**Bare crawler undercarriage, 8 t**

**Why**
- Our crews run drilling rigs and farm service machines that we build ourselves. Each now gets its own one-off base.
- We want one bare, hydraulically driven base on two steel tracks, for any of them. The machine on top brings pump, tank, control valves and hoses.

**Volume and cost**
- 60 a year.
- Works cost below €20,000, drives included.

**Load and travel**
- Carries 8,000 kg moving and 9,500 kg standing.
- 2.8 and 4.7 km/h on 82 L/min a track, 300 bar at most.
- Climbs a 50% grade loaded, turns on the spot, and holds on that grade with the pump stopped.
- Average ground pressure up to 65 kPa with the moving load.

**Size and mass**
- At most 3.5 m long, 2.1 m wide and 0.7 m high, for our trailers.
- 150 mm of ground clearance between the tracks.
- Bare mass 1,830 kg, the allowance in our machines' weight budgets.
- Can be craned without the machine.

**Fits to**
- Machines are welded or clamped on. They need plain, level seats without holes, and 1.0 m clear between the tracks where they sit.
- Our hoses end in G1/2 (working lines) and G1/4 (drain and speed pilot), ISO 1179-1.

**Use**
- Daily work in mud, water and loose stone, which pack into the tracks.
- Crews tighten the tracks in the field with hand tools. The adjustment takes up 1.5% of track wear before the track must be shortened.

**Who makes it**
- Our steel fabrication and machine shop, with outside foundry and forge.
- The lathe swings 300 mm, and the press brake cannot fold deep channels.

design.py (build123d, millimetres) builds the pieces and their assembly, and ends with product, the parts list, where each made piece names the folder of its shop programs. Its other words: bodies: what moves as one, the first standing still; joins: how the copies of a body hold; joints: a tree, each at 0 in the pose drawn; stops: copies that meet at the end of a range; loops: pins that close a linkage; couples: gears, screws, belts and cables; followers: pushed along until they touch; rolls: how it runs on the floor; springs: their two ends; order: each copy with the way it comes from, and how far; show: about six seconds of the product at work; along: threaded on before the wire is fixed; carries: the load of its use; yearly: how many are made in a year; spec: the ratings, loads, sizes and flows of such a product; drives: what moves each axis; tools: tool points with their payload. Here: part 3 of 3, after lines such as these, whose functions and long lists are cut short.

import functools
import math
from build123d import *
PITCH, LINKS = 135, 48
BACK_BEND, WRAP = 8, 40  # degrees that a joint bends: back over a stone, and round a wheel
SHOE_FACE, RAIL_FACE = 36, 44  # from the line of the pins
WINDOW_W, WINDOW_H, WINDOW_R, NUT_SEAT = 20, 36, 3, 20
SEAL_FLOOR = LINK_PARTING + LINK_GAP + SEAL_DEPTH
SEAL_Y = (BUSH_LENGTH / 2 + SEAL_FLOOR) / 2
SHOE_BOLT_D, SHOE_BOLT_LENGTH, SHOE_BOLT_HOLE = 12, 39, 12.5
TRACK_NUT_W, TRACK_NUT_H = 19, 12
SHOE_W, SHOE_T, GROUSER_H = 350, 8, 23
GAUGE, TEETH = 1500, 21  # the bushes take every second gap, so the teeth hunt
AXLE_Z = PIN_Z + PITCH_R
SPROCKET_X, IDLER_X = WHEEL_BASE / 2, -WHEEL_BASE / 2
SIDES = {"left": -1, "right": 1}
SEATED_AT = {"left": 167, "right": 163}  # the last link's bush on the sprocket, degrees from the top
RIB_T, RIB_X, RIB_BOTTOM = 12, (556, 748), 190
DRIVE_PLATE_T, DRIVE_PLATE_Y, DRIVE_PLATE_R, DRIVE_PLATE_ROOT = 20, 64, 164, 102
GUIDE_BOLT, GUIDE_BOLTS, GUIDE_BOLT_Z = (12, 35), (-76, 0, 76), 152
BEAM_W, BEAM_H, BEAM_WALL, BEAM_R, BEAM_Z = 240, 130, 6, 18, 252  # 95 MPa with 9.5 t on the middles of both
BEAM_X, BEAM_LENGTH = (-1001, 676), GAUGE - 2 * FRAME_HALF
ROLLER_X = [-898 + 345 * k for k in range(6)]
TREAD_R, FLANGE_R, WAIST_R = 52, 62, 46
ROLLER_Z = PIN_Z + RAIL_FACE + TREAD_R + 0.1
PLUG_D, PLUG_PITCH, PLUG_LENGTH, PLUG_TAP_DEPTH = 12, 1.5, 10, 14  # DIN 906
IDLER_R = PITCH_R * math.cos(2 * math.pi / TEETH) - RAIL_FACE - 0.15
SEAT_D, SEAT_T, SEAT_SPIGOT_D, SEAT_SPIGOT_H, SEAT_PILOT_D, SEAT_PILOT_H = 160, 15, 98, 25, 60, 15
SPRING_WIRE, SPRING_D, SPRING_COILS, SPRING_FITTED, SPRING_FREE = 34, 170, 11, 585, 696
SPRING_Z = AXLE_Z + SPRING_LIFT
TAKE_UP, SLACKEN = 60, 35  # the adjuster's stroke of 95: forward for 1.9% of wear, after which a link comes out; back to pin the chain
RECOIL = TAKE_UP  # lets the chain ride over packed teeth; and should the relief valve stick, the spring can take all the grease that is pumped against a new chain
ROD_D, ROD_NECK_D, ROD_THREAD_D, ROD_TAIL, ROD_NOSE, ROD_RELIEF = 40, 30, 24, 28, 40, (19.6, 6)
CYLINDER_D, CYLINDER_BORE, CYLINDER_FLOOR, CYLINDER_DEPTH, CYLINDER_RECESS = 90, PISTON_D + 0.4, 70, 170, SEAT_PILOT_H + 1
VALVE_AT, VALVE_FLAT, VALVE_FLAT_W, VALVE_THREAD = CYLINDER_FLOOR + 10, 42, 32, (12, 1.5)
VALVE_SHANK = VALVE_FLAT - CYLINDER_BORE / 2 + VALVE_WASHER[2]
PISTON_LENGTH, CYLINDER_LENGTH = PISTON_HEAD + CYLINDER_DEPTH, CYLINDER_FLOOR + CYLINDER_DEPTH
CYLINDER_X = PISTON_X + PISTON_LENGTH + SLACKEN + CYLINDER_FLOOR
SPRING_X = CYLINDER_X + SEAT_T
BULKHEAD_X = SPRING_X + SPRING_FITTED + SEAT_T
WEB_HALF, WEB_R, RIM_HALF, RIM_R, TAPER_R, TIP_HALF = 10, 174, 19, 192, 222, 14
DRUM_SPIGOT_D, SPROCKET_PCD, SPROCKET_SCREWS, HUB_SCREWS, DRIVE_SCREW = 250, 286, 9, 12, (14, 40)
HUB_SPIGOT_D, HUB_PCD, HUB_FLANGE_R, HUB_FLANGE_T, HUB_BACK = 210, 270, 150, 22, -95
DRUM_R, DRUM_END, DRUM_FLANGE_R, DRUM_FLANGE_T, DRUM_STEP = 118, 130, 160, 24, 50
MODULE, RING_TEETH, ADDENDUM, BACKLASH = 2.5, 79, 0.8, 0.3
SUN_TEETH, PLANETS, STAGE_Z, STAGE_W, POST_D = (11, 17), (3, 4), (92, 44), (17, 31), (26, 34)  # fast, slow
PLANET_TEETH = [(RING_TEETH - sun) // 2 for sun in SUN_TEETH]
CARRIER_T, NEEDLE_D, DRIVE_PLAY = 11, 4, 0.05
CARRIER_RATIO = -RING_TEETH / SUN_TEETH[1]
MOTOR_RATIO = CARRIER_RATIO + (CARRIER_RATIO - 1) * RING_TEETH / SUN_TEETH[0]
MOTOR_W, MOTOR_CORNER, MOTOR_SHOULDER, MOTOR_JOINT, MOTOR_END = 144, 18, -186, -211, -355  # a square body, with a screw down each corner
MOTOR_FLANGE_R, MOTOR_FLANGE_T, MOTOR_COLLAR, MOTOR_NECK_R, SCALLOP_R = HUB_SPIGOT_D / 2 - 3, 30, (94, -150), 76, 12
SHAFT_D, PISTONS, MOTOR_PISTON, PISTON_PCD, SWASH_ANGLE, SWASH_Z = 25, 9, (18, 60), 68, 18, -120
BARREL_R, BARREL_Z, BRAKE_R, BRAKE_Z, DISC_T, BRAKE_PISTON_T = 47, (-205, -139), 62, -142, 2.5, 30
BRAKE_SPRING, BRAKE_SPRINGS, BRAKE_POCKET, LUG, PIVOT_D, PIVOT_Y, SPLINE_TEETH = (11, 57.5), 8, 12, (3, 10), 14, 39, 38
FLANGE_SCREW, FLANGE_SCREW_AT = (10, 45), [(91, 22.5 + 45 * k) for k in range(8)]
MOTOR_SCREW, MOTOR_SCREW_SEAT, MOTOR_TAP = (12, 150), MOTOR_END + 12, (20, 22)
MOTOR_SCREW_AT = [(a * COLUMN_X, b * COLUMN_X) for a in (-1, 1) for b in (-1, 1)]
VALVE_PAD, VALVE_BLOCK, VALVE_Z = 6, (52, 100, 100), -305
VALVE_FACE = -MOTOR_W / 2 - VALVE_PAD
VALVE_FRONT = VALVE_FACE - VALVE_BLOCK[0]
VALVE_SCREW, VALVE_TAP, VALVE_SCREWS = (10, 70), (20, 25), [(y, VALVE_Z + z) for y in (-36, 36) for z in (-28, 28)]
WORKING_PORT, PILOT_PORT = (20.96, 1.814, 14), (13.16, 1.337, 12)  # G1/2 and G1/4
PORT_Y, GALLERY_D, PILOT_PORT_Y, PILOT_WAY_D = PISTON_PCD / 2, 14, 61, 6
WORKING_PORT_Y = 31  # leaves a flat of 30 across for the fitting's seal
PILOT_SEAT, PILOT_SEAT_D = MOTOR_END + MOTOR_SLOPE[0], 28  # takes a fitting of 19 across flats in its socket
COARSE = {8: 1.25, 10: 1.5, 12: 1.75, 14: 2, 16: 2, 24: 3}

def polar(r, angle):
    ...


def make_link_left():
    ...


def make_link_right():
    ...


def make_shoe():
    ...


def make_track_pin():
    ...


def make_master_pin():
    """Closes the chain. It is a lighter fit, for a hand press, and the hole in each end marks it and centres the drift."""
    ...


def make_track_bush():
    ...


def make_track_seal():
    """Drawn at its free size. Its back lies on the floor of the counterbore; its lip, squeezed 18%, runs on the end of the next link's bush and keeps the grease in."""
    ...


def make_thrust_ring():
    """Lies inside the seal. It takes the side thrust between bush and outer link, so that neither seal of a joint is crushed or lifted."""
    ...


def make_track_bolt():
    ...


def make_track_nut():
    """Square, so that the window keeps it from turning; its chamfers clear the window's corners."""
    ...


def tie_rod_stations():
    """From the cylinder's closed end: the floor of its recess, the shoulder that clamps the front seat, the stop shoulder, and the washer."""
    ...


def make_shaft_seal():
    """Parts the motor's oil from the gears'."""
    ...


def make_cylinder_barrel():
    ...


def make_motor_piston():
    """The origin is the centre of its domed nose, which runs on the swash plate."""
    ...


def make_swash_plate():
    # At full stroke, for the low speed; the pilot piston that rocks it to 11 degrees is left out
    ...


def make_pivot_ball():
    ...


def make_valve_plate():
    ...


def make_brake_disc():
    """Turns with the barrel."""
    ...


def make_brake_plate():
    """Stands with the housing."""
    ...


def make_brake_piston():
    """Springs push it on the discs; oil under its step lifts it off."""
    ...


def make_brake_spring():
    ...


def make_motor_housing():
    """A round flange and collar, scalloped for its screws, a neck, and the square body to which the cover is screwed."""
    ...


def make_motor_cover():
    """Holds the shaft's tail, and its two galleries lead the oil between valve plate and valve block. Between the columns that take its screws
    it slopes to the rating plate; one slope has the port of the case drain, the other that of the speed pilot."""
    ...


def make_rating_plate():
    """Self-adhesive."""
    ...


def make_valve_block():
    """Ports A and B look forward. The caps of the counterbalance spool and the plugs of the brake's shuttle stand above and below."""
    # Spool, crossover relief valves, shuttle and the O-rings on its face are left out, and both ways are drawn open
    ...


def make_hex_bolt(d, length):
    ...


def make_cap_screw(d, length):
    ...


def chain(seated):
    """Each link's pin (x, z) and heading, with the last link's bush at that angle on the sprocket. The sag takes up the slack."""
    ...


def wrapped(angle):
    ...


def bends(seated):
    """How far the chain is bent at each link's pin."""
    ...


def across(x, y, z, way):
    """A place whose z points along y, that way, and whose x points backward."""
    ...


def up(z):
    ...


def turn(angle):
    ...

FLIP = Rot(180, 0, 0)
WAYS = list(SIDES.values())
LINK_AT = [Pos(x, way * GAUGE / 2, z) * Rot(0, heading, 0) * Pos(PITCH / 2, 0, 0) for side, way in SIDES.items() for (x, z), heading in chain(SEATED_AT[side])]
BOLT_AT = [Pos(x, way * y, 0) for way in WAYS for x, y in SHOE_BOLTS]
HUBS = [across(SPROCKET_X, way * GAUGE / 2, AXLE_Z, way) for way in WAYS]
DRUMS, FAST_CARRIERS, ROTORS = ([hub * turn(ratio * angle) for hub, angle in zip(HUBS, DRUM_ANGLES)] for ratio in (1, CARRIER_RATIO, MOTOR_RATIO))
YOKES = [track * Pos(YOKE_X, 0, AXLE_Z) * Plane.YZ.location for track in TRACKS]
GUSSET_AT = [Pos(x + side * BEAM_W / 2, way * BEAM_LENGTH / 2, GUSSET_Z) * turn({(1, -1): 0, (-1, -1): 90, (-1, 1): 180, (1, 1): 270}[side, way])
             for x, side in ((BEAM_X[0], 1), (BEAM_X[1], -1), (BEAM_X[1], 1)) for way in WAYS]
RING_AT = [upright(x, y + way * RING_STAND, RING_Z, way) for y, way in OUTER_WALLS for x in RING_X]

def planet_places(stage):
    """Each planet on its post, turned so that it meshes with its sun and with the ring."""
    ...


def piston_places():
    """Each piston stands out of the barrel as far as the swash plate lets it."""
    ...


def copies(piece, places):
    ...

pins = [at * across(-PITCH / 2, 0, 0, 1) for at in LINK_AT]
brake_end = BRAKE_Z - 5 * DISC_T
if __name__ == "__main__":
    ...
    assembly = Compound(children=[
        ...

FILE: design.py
        *copies(make_shaft_seal(), [hub * up(HUB_BACK + 18) for hub in HUBS]),  # Shaft seal
        *copies(make_swash_plate(), HUBS),  # Swash plate
        *copies(make_pivot_ball(), [hub * Pos(0, way * PIVOT_Y, HUB_BACK) for hub in HUBS for way in WAYS]),  # Pivot ball
        *copies(make_cylinder_barrel(), ROTORS),  # Cylinder barrel
        *copies(make_motor_piston(), piston_places()),  # Motor piston
        *copies(make_valve_plate(), HUBS),  # Valve plate
        *copies(make_brake_plate(), [hub * up(BRAKE_Z - k * DISC_T) for hub in HUBS for k in (1, 3, 5)]),  # Brake plate
        *copies(make_brake_disc(), [rotor * up(BRAKE_Z - k * DISC_T) for rotor in ROTORS for k in (2, 4)]),  # Brake disc
        *copies(make_brake_piston(), [hub * up(brake_end) for hub in HUBS]),  # Brake piston
        *copies(make_brake_spring(), [hub * turn(360 * k / BRAKE_SPRINGS) * Pos(BRAKE_SPRING[1], 0, MOTOR_JOINT) for hub in HUBS for k in range(BRAKE_SPRINGS)]),  # Brake spring
        *copies(make_motor_housing(), HUBS),  # Motor housing
        *copies(make_cap_screw(*FLANGE_SCREW), [hub * Pos(*polar(*at), HUB_BACK - MOTOR_FLANGE_T) * FLIP for hub in HUBS for at in FLANGE_SCREW_AT]),  # Flange screw
        *copies(make_motor_cover(), HUBS),  # Motor cover
        *copies(make_cap_screw(*MOTOR_SCREW), [hub * Pos(*at, MOTOR_SCREW_SEAT) * FLIP for hub in HUBS for at in MOTOR_SCREW_AT]),  # Motor screw
        *copies(make_rating_plate(), [hub * up(MOTOR_END) * FLIP for hub in HUBS]),  # Rating plate
        *copies(make_valve_block(), HUBS),  # Valve block
        *copies(make_hex_bolt(*VALVE_SCREW), [hub * Pos(VALVE_FRONT, y, z) * Rot(0, -90, 0) for hub in HUBS for y, z in VALVE_SCREWS]),  # Valve screw
        *copies(make_link_left(), LINK_AT),  # Link left
        *copies(make_link_right(), LINK_AT),  # Link right
        *copies(make_track_pin(), pins[:LINKS - 1] + pins[LINKS:-1]),  # Track pin
        *copies(make_master_pin(), pins[LINKS - 1::LINKS]),  # Master pin
        *copies(make_track_bush(), [at * across(PITCH / 2, 0, 0, 1) for at in LINK_AT]),  # Track bush
        *copies(make_track_seal(), [at * across(-PITCH / 2, way * SEAL_Y, 0, way) for at in LINK_AT for way in WAYS]),  # Track seal
        *copies(make_thrust_ring(), [at * across(-PITCH / 2, way * SEAL_FLOOR, 0, -way) for at in LINK_AT for way in WAYS]),  # Thrust ring

        *copies(make_shoe(), [at * up(SHOE_FACE) for at in LINK_AT]),  # Shoe
        *copies(make_track_bolt(), [at * bolt * up(SHOE_FACE + SHOE_T) for at in LINK_AT for bolt in BOLT_AT]),  # Track bolt
        *copies(make_track_nut(), [at * bolt * up(NUT_SEAT) for at in LINK_AT for bolt in BOLT_AT]),  # Track nut
    ])


# ================================================================ The product
BLACK = "#2a2c2f paint"
PLATE, BENT, BORON, CHROME_MOLY = "structural steel S355", "mild steel S235", "bolt steel 23MnB4", "alloy steel 42CrMo4"
STAINLESS, ALUMINIUM = "stainless steel 304", "aluminium 5052-H32"
CARBON_STEEL, CASE_STEEL, BRONZE, RUBBER = "steel C45", "case-hardening steel 16MnCr5", "phosphor bronze", "rubber NBR"
TRAVEL_DRIVE = "hydraulic travel drive: two-speed axial piston motor 51/30 cm3, 300 bar, with spring brake and planetary gearbox 1:45"
RATED_TORQUE, PEAK_TORQUE = 5850, 9200  # N m: 51 cm3 through 1:45 at 85%, at 190 and at 300 bar
LIFTING_POINT = "weld-on lifting point, 2 t, D-ring in saddle"  # for the bare base, not for the machine on it
TRACK_SEAL = "polyurethane track seal 26.4 x 35.4 x 5.3 with hardened thrust ring"
DUO_CONE = "duo-cone face seal 52 x 70 x 24"


def thread(d, start, end, male=False, pitch=None):
    return {"male": male, "d": d, "pitch": pitch or COARSE[d], "from": list(start), "to": list(end)}


def made(name, material, finish=BLACK, **more):
    return {name: {"folder": name.lower().replace(" ", "_"), "material": material, "finish": finish, **more}}


def bought(name, what, finish=BLACK, **more):
    return {name: {"bought": what, "finish": finish, **more}}


def drive_part(name, material=CASE_STEEL, finish="steel", **more):
    return bought(name, TRAVEL_DRIVE, finish, material=material, **more)


def screw_circle(pcd, count, start, z0, z1):
    return [thread(DRIVE_SCREW[0], (*at, z0), (*at, z1)) for at in (polar(pcd / 2, start + 360 * k / count) for k in range(count))]


def oil_port(port, mouth, inward):
    d, pitch, depth = port
    return thread(d, mouth, Vector(mouth) + Vector(inward) * depth, pitch=pitch)


pieces = {
    **made("Outer wall left", PLATE), **made("Inner wall left", PLATE), **made("Inner wall right", PLATE), **made("Outer wall right", PLATE),
    **made("Guide rail", PLATE), **made("Bulkhead", PLATE), **made("Frame rib", PLATE), **made("Deep rib", PLATE), **made("Stop rib", PLATE), **made("Nut strip", PLATE),
    **made("Roller seat", PLATE), **made("Roller shim", STAINLESS, "steel"), **made("Name pad", PLATE), **made("Name plate", ALUMINIUM, "aluminium"),
    **made("Nose doubler", PLATE), **made("Skid", PLATE), **made("End plate", PLATE),
    **made("Drive plate", PLATE), **made("Shroud", BENT), **made("Front crossbeam", PLATE), **made("Rear crossbeam", PLATE), **made("Gusset", PLATE),
    **made("Access cover", BENT), **made("Chain guide", BENT), **made("Wear bar", PLATE),
    **made("Roller shell", CHROME_MOLY), **made("Roller shaft", CHROME_MOLY, "steel"), **made("Roller collar", CHROME_MOLY), **made("Wheel bush", BRONZE, "bronze"),
    **made("Idler wheel", CHROME_MOLY), **made("Idler shaft", CHROME_MOLY, "steel"), **made("Slide block", CARBON_STEEL),
    **made("Yoke", PLATE), **made("Push bar", PLATE), **made("Spring seat", PLATE), **made("Recoil spring", "spring steel"),
    **made("Tie rod", CHROME_MOLY, "blackened steel", threads=[thread(ROD_THREAD_D, (0, 0, z), (0, 0, z + length), True)
                                                               for z, length in ((-CYLINDER_RECESS, -ROD_TAIL), (tie_rod_stations()[-1], ROD_NOSE))]),
    **made("Grease cylinder", CARBON_STEEL, threads=[thread(ROD_THREAD_D, (0, 0, CYLINDER_RECESS), (0, 0, CYLINDER_RECESS + ROD_TAIL + 5)),
                                                     thread(VALVE_THREAD[0], (VALVE_FLAT, 0, VALVE_AT), (CYLINDER_BORE / 2, 0, VALVE_AT), pitch=VALVE_THREAD[1])]),
    **made("Grease piston", CARBON_STEEL, "chrome"), **made("Sprocket", CHROME_MOLY),
    **made("Link left", BORON), **made("Link right", BORON), **made("Shoe", BORON), **made("Track pin", CHROME_MOLY, "blackened steel"),
    **made("Master pin", CHROME_MOLY, "blackened steel"), **made("Track bush", CASE_STEEL, "blackened steel"),
    **bought("Track seal", TRACK_SEAL, "black rubber", material="TPU"), **bought("Thrust ring", TRACK_SEAL, "steel", material="bearing steel 100Cr6"),
    **bought("Track bolt", "track bolt M12x1.5x39, class 12.9", material=BORON, threads=[thread(SHOE_BOLT_D, (0, 0, -15), (0, 0, -SHOE_BOLT_LENGTH), True, 1.5)]),
    **bought("Track nut", "square track nut M12x1.5, class 12", material=BORON, threads=[thread(SHOE_BOLT_D, (0, 0, 0), (0, 0, -TRACK_NUT_H), pitch=1.5)]),
    **bought("Ring saddle", LIFTING_POINT, material=PLATE), **bought("Lifting ring", LIFTING_POINT, "#d8352e paint", material=CHROME_MOLY),
    **bought("Turning seal", DUO_CONE, "blackened steel", material="cast iron"), **bought("Standing seal", DUO_CONE, "blackened steel", material="cast iron"),
    **bought("Turning toric", DUO_CONE, "black rubber", material=RUBBER), **bought("Standing toric", DUO_CONE, "black rubber", material=RUBBER),
    # Hexagon bolts are class 10.9 and socket screws 12.9: M12 at 110 N m, M14 at 220, M16 at 280. They and the tie rod are set in thread locker;
    **bought("Cover screw", "ISO4762 M8x14"), **bought("Guide bolt", "ISO4017 M12x35"), **bought("Guide washer", "ISO7089 M12"),
    **bought("Roller bolt", "ISO4017 M16x35"), **bought("Roller washer", "ISO7089 M16"),
    **bought("Oil plug", "taper plug DIN 906 M12x1.5", material=CARBON_STEEL, threads=[thread(PLUG_D, (0, 0, 0), (0, 0, -PLUG_LENGTH), True, PLUG_PITCH)]),
    **bought("Cotter", "slotted spring pin ISO 8752, 10 x 80", "blackened steel", material="spring steel"),
    **bought("Piston pin", "slotted spring pin ISO 8752, 10 x 60", "blackened steel", material="spring steel"),
    **bought("Yoke screw", "ISO4762 M12x35"), **bought("Rod washer", "ISO7089 M24"), **bought("Rod nut", "ISO4032 M24"), **bought("Lock nut", "ISO4035 M24"),
    **bought("Sprocket screw", "ISO4762 M14x40"), **bought("Hub screw", "ISO4762 M14x40"), **bought("Valve screw", "ISO4017 M10x70", "zinc steel"),
    **bought("Stub ring", "ORING 25x2.5", "black rubber", material=RUBBER),
    **bought("Rod seal", "polyurethane U-cup 63 x 73, 500 bar with its back-up ring", "#2f6fb0 plastic", material="TPU"),
    **bought("Back-up ring", "split back-up ring 63 x 73 x 1.5", "white plastic", material="acetal (POM)", flexible=True),
    **bought("Guide ring", "split guide ring 63 x 66 x 9.7", "#7a5a3a plastic", material="PTFE", flexible=True),
    **bought("Wiper", "polyurethane wiper 63 x 71 x 5", "#2f6fb0 plastic", material="TPU"),
    **bought("Grease valve", "track adjuster grease valve M12x1.5, 600 bar, with 150 bar relief valve between nipple and check valve", "zinc steel", material=CARBON_STEEL, threads=[thread(VALVE_THREAD[0], (0, 0, 0), (0, 0, -VALVE_SHANK), True, VALVE_THREAD[1])]),
    **bought("Valve washer", "copper sealing washer DIN 7603 A, 12 x 18 x 1.5", "copper", material="copper"),
    **bought("Valve block", "counterbalance and crossover relief valve block, 90 L/min, 300 bar", "#4a4d52 paint", material="ductile iron",
             threads=[oil_port(WORKING_PORT, (VALVE_FRONT, way * WORKING_PORT_Y, VALVE_Z), (1, 0, 0)) for way in WAYS]),
    **drive_part("Drive hub", "ductile iron", BLACK, threads=screw_circle(HUB_PCD, HUB_SCREWS, 180, -DRIVE_PLATE_Y, HUB_FLANGE_T - DRIVE_PLATE_Y)
                 + [thread(FLANGE_SCREW[0], (*polar(*at), HUB_BACK), (*polar(*at), HUB_BACK + 18)) for at in FLANGE_SCREW_AT]),
    **drive_part("Drive drum", CHROME_MOLY, BLACK, threads=screw_circle(SPROCKET_PCD, SPROCKET_SCREWS, 0, -WEB_HALF, -WEB_HALF - DRUM_FLANGE_T)),
    **drive_part("Drum lid", "ductile iron", BLACK), **drive_part("Lid ring", "spring steel", BLACK),
    **drive_part("Drum seal", "cast iron", "blackened steel"), **drive_part("Hub seal", "cast iron", "blackened steel"),
    **drive_part("Bearing cone", "bearing steel 100Cr6"), **drive_part("Bearing cup", "bearing steel 100Cr6"), **drive_part("Bearing nut", CARBON_STEEL),
    **drive_part("Slow carrier"), **drive_part("Slow planet"), **drive_part("Slow needle cage", "bearing steel 100Cr6"),
    **drive_part("Fast carrier"), **drive_part("Fast planet"), **drive_part("Fast needle cage", "bearing steel 100Cr6"),
    **drive_part("Motor shaft"), **drive_part("Shaft bearing", "bearing steel 100Cr6"), **drive_part("Shaft seal", RUBBER, "black rubber"),
    **drive_part("Swash plate"), **drive_part("Cylinder barrel", CHROME_MOLY), **drive_part("Motor piston"), **drive_part("Valve plate", BRONZE, "bronze"),
    **drive_part("Brake plate", CARBON_STEEL), **drive_part("Brake disc", "sintered bronze", "bronze"), **drive_part("Brake piston", "ductile iron"),
    **drive_part("Brake spring", "spring steel", "blackened steel", grams=10), **drive_part("Pivot ball", "bearing steel 100Cr6"),
    **drive_part("Flange screw", BORON, "blackened steel", threads=[thread(FLANGE_SCREW[0], (0, 0, 0), (0, 0, -FLANGE_SCREW[1]), True)]),
    **drive_part("Motor screw", BORON, "steel", threads=[thread(MOTOR_SCREW[0], (0, 0, 36 - MOTOR_SCREW[1]), (0, 0, -MOTOR_SCREW[1]), True)]),
    **drive_part("Motor housing", "ductile iron", "#4a4d52 paint", threads=[thread(MOTOR_SCREW[0], (*at, MOTOR_JOINT), (*at, MOTOR_JOINT + MOTOR_TAP[0])) for at in MOTOR_SCREW_AT]),
    **drive_part("Motor cover", "ductile iron", "#4a4d52 paint", threads=[thread(VALVE_SCREW[0], (VALVE_FACE, y, z), (VALVE_FACE + VALVE_TAP[0], y, z)) for y, z in VALVE_SCREWS]
                 + [oil_port(PILOT_PORT, (0, way * PILOT_PORT_Y, PILOT_SEAT), (0, 0, 1)) for way in WAYS]),
    **drive_part("Rating plate", ALUMINIUM, "aluminium"),
}

bodies, joins, joints, stops, loops, couples, followers, springs, drives = {"frame": []}, [], [], [], [], [], [], [], []
weld_steps, fit_steps, track_steps = [], [], []
X, Y, Z = Vector(1, 0, 0), Vector(0, 1, 0), Vector(0, 0, 1)


def named(piece, index, each=1):
    """The copies of a piece that belong to the index-th of something which has `each` of them."""
    return [f"{piece}-{index * each + k + 1}" for k in range(each)]


def put(names, way=None, travel=120):
    names = [names] if isinstance(names, str) else names
    return {"put": names} if way is None else {"put": names, "from": list(way), "travel": travel}


def joint(name, kind, on, members, at, axis, **more):
    bodies[name] = members
    joints.append({"name": name, "type": kind, "on": on, "moves": name, "at": list(at), "axis": list(axis), **more})


def weld(piece, *others):
    joins.extend([piece, other, "weld"] for other in others)


def seal_halves(kind, hub):
    """The ring and its toric, at each end of a roller or an idler."""
    return list(zip(named(f"{kind} seal", hub, 2), named(f"{kind} toric", hub, 2)))


def wheel_steps(wheel, shaft, hub, holders, o_rings=()):
    """Bushes, shaft and face seals go into a roller or an idler, and what holds the shaft closes both ends."""
    bushes = named("Wheel bush", hub, 2)
    steps = [put(wheel), *(put(bush, way * Y) for way, bush in zip(WAYS, bushes)), put(shaft, Y, 200), *(put(o_ring, way * Y, 40) for way, o_ring in zip(WAYS, o_rings))]
    for way, bush, turning, standing, holder in zip(WAYS, bushes, seal_halves("Turning", hub), seal_halves("Standing", hub), holders):
        steps += [put([*turning, *standing], way * Y), put(holder, way * Y)]
        joins.append([bush, wheel, "press"])
        joins.extend([toric, other, "press"] for (seal, toric), seat in ((turning, wheel), (standing, holder)) for other in (seal, seat))
    return steps


def side_frame(i, side, way):
    """MAG fillet welds throughout. Rails, roller seats and nut strips go on while the two halves are still apart. The drive's bracket is welded, stress relieved
    and machined by itself; a jig then holds it by its bore, square to the rollers' seats, while it is welded on."""
    # The beads are not drawn
    walls = [f"Outer wall {side}-1", f"Inner wall {side}-1"][::-way]
    rails, (bulkhead,), (deep_rib,), (doubler,), (end,), (plate,), (shroud,) = (named(piece, i, each) for piece, each in (
        ("Guide rail", 4), ("Bulkhead", 1), ("Deep rib", 1), ("Nose doubler", 1), ("End plate", 1), ("Drive plate", 1), ("Shroud", 1)))
    strips, seats, ribs = named("Nut strip", i, 2), named("Roller seat", i, 2 * len(ROLLER_X)), [deep_rib, *named("Stop rib", i), bulkhead, *named("Frame rib", i, len(RIB_X))]
    fittings = [[*rails[2 * k:2 * k + 2], strips[k], *seats[k::2]] for k in range(2)]
    weld(walls[0], walls[1], *fittings[0])
    weld(walls[1], *fittings[1])
    weld(deep_rib, *rails)
    for piece in (doubler, end, *ribs):
        weld(piece, *walls)
    for wall, skid in zip(walls, named("Skid", i, 2)):
        weld(skid, wall)
    weld(plate, end, shroud)
    weld(shroud, end)
    steps = [put(walls[0]), put(fittings[0], Y), put(ribs, Y), {"group": f"{side} half frame", "steps": [put(walls[1]), put(fittings[1], -Y)]}, put(f"@{side} half frame", Y, 250),
             put([doubler, *named("Skid", i, 2)], Z), {"group": f"{side} bracket", "steps": [put(end), put(plate, X), put(shroud, -way * Y)]}, put(f"@{side} bracket", X)]
    for saddle, lifting in zip(named("Ring saddle", i, 2), named("Lifting ring", i, 2)):
        weld(saddle, f"Outer wall {side}-1")
        steps.append(put([saddle, lifting], way * Y))
    for k, at in enumerate(RING_AT[2 * i:2 * i + 2]):
        joint(f"{side} lifting ring {k + 1}", "hinge", "frame", named("Lifting ring", 2 * i + k), at.position, way * X, slack=True, range=[0, 180])
    for beam in ("Front crossbeam-1", "Rear crossbeam-1"):
        weld(beam, f"Inner wall {side}-1")
    for k, beam in enumerate(("Front crossbeam-1", "Rear crossbeam-1", "Rear crossbeam-1")):
        weld(f"Gusset-{2 * k + i + 1}", beam, f"Inner wall {side}-1")
    weld_steps.append({"group": f"{side} side frame", "steps": steps})


def rollers(i, side, way):
    for k, x in enumerate(ROLLER_X):
        n, name = i * len(ROLLER_X) + k, f"{side} roller {k + 1}"
        (shell,), (shaft,), (plug,), collars = named("Roller shell", n), named("Roller shaft", n), named("Oil plug", n), named("Roller collar", n, 2)
        joins.extend([collar, shaft, "press"] for collar in collars)
        joint(name, "hinge", "frame", [shell, plug, *named("Wheel bush", n, 2), *named("Turning seal", n, 2), *named("Turning toric", n, 2)], (x, way * GAUGE / 2, ROLLER_Z), Y)
        fit_steps.extend([{"group": name, "steps": [*wheel_steps(shell, shaft, n, collars), put(plug, Z, 40)]}, put(f"@{name}", -Z), put(named("Roller shim", n, 2), -Z)])
        for end, washer, bolt in zip(WAYS, named("Roller washer", n, 2), named("Roller bolt", n, 2)):
            fit_steps.extend([put(washer, end * Y, 20), put(bolt, end * Y, 60)])


def idler_and_tensioner(i, side, way):
    """Grease drives the piston, and with it the idler, forward until the chain is taut. A shock pushes idler, piston and cylinder back together, against the spring."""
    one = {piece: f"{piece}-{i + 1}" for piece in ("Idler wheel", "Idler shaft", "Yoke", "Push bar", "Piston pin", "Grease piston", "Grease cylinder", "Wiper", "Back-up ring", "Rod seal",
                                                  "Valve washer", "Grease valve", "Recoil spring", "Tie rod", "Rod washer", "Rod nut", "Lock nut", "Stop rib")}
    hub, y = len(WAYS) * len(ROLLER_X) + i, way * GAUGE / 2
    blocks, cotters, o_rings, guides, (front_seat, rear_seat) = (named(piece, i, 2) for piece in ("Slide block", "Cotter", "Stub ring", "Guide ring", "Spring seat"))
    screws, (plug,) = named("Yoke screw", i, 4), named("Oil plug", hub)
    tread_on_chain = [one["Idler wheel"], *named("Link left", min(range(i * LINKS, (i + 1) * LINKS), key=lambda n: LINK_AT[n].position.X))]
    packing = [guides[1], one["Rod seal"], one["Back-up ring"], guides[0], one["Wiper"]]
    joins.extend([[cotter, block, "press"] for cotter, block in zip(cotters, blocks)] + [[one["Piston pin"], one["Grease piston"], "press"]])
    joins.extend([one[seal], one["Grease cylinder"], "press"] for seal in ("Rod seal", "Wiper"))
    weld(one["Push bar"], one["Yoke"])
    joint(f"{side} recoil", "slide", "frame", [front_seat, *packing, *(one[p] for p in ("Grease cylinder", "Valve washer", "Grease valve", "Tie rod", "Rod washer", "Rod nut", "Lock nut"))],
          (BULKHEAD_X, y, SPRING_Z), X, range=[0, RECOIL])
    # The grease behind its check valve holds the adjuster. A new chain is taut at 0, and ends the stroke once the recoil is used up; with a worn chain, or none, the stop rib does.
    joint(f"{side} adjuster", "slide", f"{side} recoil", [*(one[p] for p in ("Grease piston", "Piston pin", "Push bar", "Yoke", "Idler shaft")), plug, *blocks, *cotters, *o_rings, *screws,
                                                          *named("Standing seal", hub, 2), *named("Standing toric", hub, 2)],
          (CYLINDER_X - CYLINDER_LENGTH, y, SPRING_Z), X, range=[-TAKE_UP, SLACKEN], holds_by="load")
    joint(f"{side} idler", "hinge", f"{side} adjuster", [one["Idler wheel"], *named("Wheel bush", hub, 2), *named("Turning seal", hub, 2), *named("Turning toric", hub, 2)], (IDLER_X, y, AXLE_Z), Y)
    stops.extend([{"joint": f"{side} adjuster", "at": -TAKE_UP, "between": tread_on_chain},
                  {"joint": f"{side} adjuster", "at": SLACKEN, "between": [one["Grease piston"], one["Grease cylinder"]]},
                  {"joint": f"{side} recoil", "at": 0, "between": [rear_seat, one["Rod washer"]]},
                  {"joint": f"{side} recoil", "at": RECOIL, "between": [rear_seat, one["Tie rod"]]}])
    # The spring pushes cylinder, piston and idler forward until the tread bears on the chain, or the tie rod's nuts on their seat.
    # So grease that is pumped against a taut chain, should the relief valve stick, leaves the idler where it is, and drives the cylinder back into the spring.
    followers.append({"joint": f"{side} recoil", "between": tread_on_chain, "toward": -1})
    springs.append({"copy": one["Recoil spring"], "from": [f"{side} recoil", [SPRING_X, y, SPRING_Z]], "to": ["frame", [SPRING_X + SPRING_FITTED, y, SPRING_Z]]})
    # A caged press squeezes the spring while the nuts go on; it is put in at its fitted length
    fit_steps.extend([
        {"group": f"{side} spring pack", "steps": [
            put(one["Grease cylinder"]), *(put(seal, -X, 70) for seal in packing), put(one["Grease piston"], -X, 200), put(one["Valve washer"], way * Y, 20), put(one["Grease valve"], way * Y, 40),
            put(front_seat, X), put(one["Tie rod"], X), put(one["Recoil spring"], X, 650), put(rear_seat, X, 160), *(put(one[p], X) for p in ("Rod washer", "Rod nut", "Lock nut"))]},
        {"put": [f"@{side} spring pack"], "path": [[-SEAT_PILOT_H - ROD_NOSE - 3, 0, 0], [0, 0, -400]]},
        {"group": f"{side} idler", "steps": [*wheel_steps(one["Idler wheel"], one["Idler shaft"], hub, blocks, o_rings), put(cotters, Z), put(plug, way * Y, 30),
                                             {"group": f"{side} yoke", "steps": [put(one["Yoke"]), put(one["Push bar"], X)]}, put(f"@{side} yoke", X), put(screws, X, 60)]},
        put(f"@{side} idler", -X, 650), put(one["Piston pin"], -Z), put(named("Access cover", i), way * Y, 40), put(named("Cover screw", i, 2), way * Y, 40)])


def travel_drive(i, side, way):
    """Oil turns the barrel and the fast sun; the fast carrier turns the slow sun; the slow carrier stands, so the drum turns the other way, with the sprocket."""
    counts = {"Bearing cone": 2, "Bearing cup": 2, "Slow planet": PLANETS[1], "Slow needle cage": PLANETS[1], "Fast planet": PLANETS[0], "Fast needle cage": PLANETS[0],
              "Motor piston": PISTONS, "Brake plate": 3, "Brake disc": 2, "Brake spring": BRAKE_SPRINGS, "Pivot ball": 2, "Flange screw": len(FLANGE_SCREW_AT), "Motor screw": len(MOTOR_SCREW_AT)}

    def parts(*names):
        return [copy for name in names for copy in named(name, i, counts.get(name, 1))]

    def geared(name, ratio, follower):
        couples.append({"follows": name, "drive": drive, "ratio": ratio, "between": follower + parts("Drum lid" if follower == parts("Motor shaft") else "Drive drum"), "unit": True})

    drive, at = f"{side} sprocket", HUBS[i].position
    joins.extend([seated, *parts(seat), "press"] for seat, names in (("Drive hub", ("Bearing cone", "Shaft bearing", "Shaft seal")), ("Drive drum", ("Bearing cup",))) for seated in parts(*names))
    joins.append([*parts("Rating plate", "Motor cover"), "glue"])
    joint(drive, "hinge", "frame", parts("Sprocket", "Drive drum", "Drum lid", "Lid ring", "Drum seal", "Bearing cup") + named("Sprocket screw", i, SPROCKET_SCREWS), at, Y)
    joint(f"{side} motor", "hinge", "frame", parts("Motor shaft", "Cylinder barrel", "Brake disc"), (HUBS[i] * up(HUB_BACK + 8)).position, Y)
    joint(f"{side} fast carrier", "hinge", "frame", parts("Fast carrier", "Fast needle cage"), (HUBS[i] * up(STAGE_Z[1] - CARRIER_T / 2)).position, Y)
    geared(f"{side} motor", MOTOR_RATIO, parts("Motor shaft"))
    geared(f"{side} fast carrier", CARRIER_RATIO, parts("Fast carrier"))
    for stage, (piece, on, ring_speed) in enumerate((("Fast planet", f"{side} fast carrier", 1 - CARRIER_RATIO), ("Slow planet", "frame", 1))):
        for k, planet in enumerate(parts(piece)):
            name = f"{side} {piece.lower()} {k + 1}"
            joint(name, "hinge", on, [planet], (planet_places(stage)[i * PLANETS[stage] + k] * up(STAGE_W[stage] / 2)).position, Y)
            geared(name, ring_speed * RING_TEETH / PLANET_TEETH[stage], [planet])
    for k, piston in enumerate(parts("Motor piston")):
        name, place = f"{side} motor piston {k + 1}", piston_places()[i * PISTONS + k]
        middle = -(place.position.X - SPROCKET_X) * math.tan(math.radians(SWASH_ANGLE))
        half_stroke = PISTON_PCD / 2 * math.tan(math.radians(SWASH_ANGLE)) + 1
        joint(name, "slide", f"{side} motor", [piston], (place * up(-MOTOR_PISTON[1] / 2)).position, way * Y, range=[-half_stroke - middle, half_stroke - middle])
        followers.append({"joint": name, "between": [piston, *parts("Swash plate")], "toward": 1})
    # 82 L/min give 2.8 km/h, and 4.7 km/h at 30 cm3
    drives.append({"joint": drive, "by": parts("Motor housing", "Motor shaft"), "rated": RATED_TORQUE, "peak": PEAK_TORQUE, "speed": 330, "brake": True})
    fit_steps.extend([put(parts(*(name for name, piece in pieces.items() if piece.get("bought") == TRAVEL_DRIVE)), way * Y, 400), put(named("Hub screw", i, HUB_SCREWS), -way * Y, 360),
                      put(parts("Sprocket"), way * Y, 180), put(named("Sprocket screw", i, SPROCKET_SCREWS), way * Y, 60),
                      put(parts("Valve block"), -X, 40), put(named("Valve screw", i, len(VALVE_SCREWS)), -X, 90)])


def track(i, side, way):
    """Each pair of links is pressed on its bush and its pin, and carries a shoe."""
    # A track press builds the chain link by link and it is shod at the bench; the frame is set down on it, and a hand press closes it with the master pin.
    bent, last, bolting = bends(SEATED_AT[side]), LINKS - 1, []
    track_pins = named("Track pin", i, last) + named("Master pin", i)
    for k in (last, *range(last)):
        n, name = i * LINKS + k, f"{side} link {k + 1}"
        (left,), (right,), (bush,), (shoe,) = (named(piece, n) for piece in ("Link left", "Link right", "Track bush", "Shoe"))
        pin, seals, thrust, nuts, bolts = track_pins[k], named("Track seal", n, 2), named("Thrust ring", n, 2), named("Track nut", n, 4), named("Track bolt", n, 4)
        members = [left, right, pin, bush, shoe, *seals, *thrust, *nuts, *bolts]
        pin_at, bush_at = ((LINK_AT[n] * Pos(end * PITCH / 2, 0, 0)).position for end in WAYS)
        outward = (LINK_AT[n] * up(1)).position - LINK_AT[n].position
        joins.extend([round_part, link, "press"] for link, seal in zip((left, right), seals) for round_part in (pin, bush, seal))
        if k == last:
            joint(name, "hinge", f"{side} sprocket", members, bush_at, Y, limp=True, range=[-1, 60])
            loops.append({"between": [f"{side} link {k}", name], "at": list(pin_at), "axis": list(Y)})
        else:
            joint(name, "hinge", f"{side} link {k or LINKS}", members, pin_at, Y, limp=True, range=[-BACK_BEND - bent[k], WRAP - bent[k]])
        track_steps.extend([
            {"group": name, "steps": [put(left), put([seals[0], thrust[0]], Y, 30), put(bush, Y, 40), {"group": f"{name} half", "steps": [put(right), put([seals[1], thrust[1]], -Y, 30)]},
                                      put(f"@{name} half", Y, 40), put(nuts[:2], -Y, 40), put(nuts[2:], Y, 40)]},
            put(f"@{name}", outward, 100)])
        bolting.append(put(bolts, outward, 60))
    track_steps.extend([put(track_pins, way * Y, 240), put(named("Shoe", i, LINKS), way * Y, 400), *bolting])
    for face, guide in zip(WAYS, (2 * i, 2 * i + 1)):
        (plate,), (bar,) = named("Chain guide", guide), named("Wear bar", guide)
        weld(bar, plate)
        track_steps.extend([{"group": f"guide {guide + 1}", "steps": [put(plate), put(bar, -face * Y)]}, put(f"@guide {guide + 1}", face * Y, 150),
                            *(put(named(piece, guide, len(GUIDE_BOLTS)), face * Y, 150) for piece in ("Guide washer", "Guide bolt"))])


def run(travel, roll):
    move = {"roll": roll * PITCH}
    for side, pitches in zip(SIDES, travel):
        start, angle = SEATED_AT[side], -pitches * 2 * 360 / TEETH
        move[f"{side} sprocket"] = angle
        move[f"{side} idler"] = -math.degrees(pitches * PITCH / IDLER_R)
        move.update({f"{side} roller {k + 1}": -math.degrees(pitches * PITCH / TREAD_R) for k in range(len(ROLLER_X))})
        move.update({f"{side} link {k + 1}": now - drawn for k, (now, drawn) in enumerate(zip(bends(start + angle), bends(start)))})
        move[f"{side} link {LINKS}"] = wrapped(chain(start + angle)[-1][1] - chain(start)[-1][1] - angle)
    return {"move": {name: round(value, 4) for name, value in move.items()}, "seconds": 0.25, "steady": True}


for index, (track_side, track_way) in enumerate(SIDES.items()):
    for build in (side_frame, idler_and_tensioner, rollers, travel_drive, track):
        build(index, track_side, track_way)

weld("Name pad-1", "Outer wall right-1")
joins.append(["Name plate-1", "Name pad-1", "glue"])

FRAMES_A_PITCH = 6
product = {
    "name": "Steel crawler undercarriage, 8 t",
    "yearly": 60,
    "pieces": pieces,
    "bodies": bodies,
    "joins": joins,
    "joints": joints,
    "stops": stops,
    "loops": loops,
    "couples": couples,
    "followers": followers,
    "springs": springs,
    "drives": drives,
    "tools": [{"on": "Rear crossbeam-1", "at": [sum(BEAM_X) / 2, 0, BEAM_Z + BEAM_H / 2], "payload_kg": 8000}],
    "rolls": {"along": [-1, 0, 0], "wheels": []},
    # There are no electrics, and the bare base has no hoses. The carried machine brings pump, tank, filter, one directional valve a track, and its lines to each drive's ports:
    #   A and B, G1/2 in the valve block, 300 bar and 82 L/min; the counterbalance spool and relief valves stop the track when the directional valve is centred;
    #   the brake's release, taken inside the block from whichever of A and B is higher, so that the springs hold the track at 0 bar;
    #   T, the case drain, G1/4 in the motor's cover, 3 bar at most, straight to the tank;
    #   Ps, the pilot for the high speed, G1/4 in the motor's cover, 35 bar.
    # Stopping the pump is the emergency stop.
    "order": [weld_steps[0], put("@left side frame"), put(["Front crossbeam-1", "Rear crossbeam-1"], Y), weld_steps[1], put("@right side frame", Y), put(named("Gusset", 0, len(GUSSET_AT)), Z),
              put("Name pad-1", Y), put("Name plate-1", Y), *fit_steps, *track_steps],
    "show": [run((k / FRAMES_A_PITCH,) * 2, k / FRAMES_A_PITCH) for k in range(1, 3 * FRAMES_A_PITCH + 1)]
            + [run((3 + k / FRAMES_A_PITCH, 3 - k / FRAMES_A_PITCH), 3) for k in range(1, FRAMES_A_PITCH + 1)],
    "carries": [{"on": ["Front crossbeam-1", "Rear crossbeam-1"], "newtons": 93200}],
    "spec": {"grams": 1830000,
             "mates": [["Valve block-1", "G1/2"], ["Motor cover-1", "G1/4"]],
             "loads": [{"joint": "left sprocket", "newton_metres": PEAK_TORQUE}, {"in": "Grease cylinder-1", "bar": 400}]},  # in a shock on the recoil's stop
}
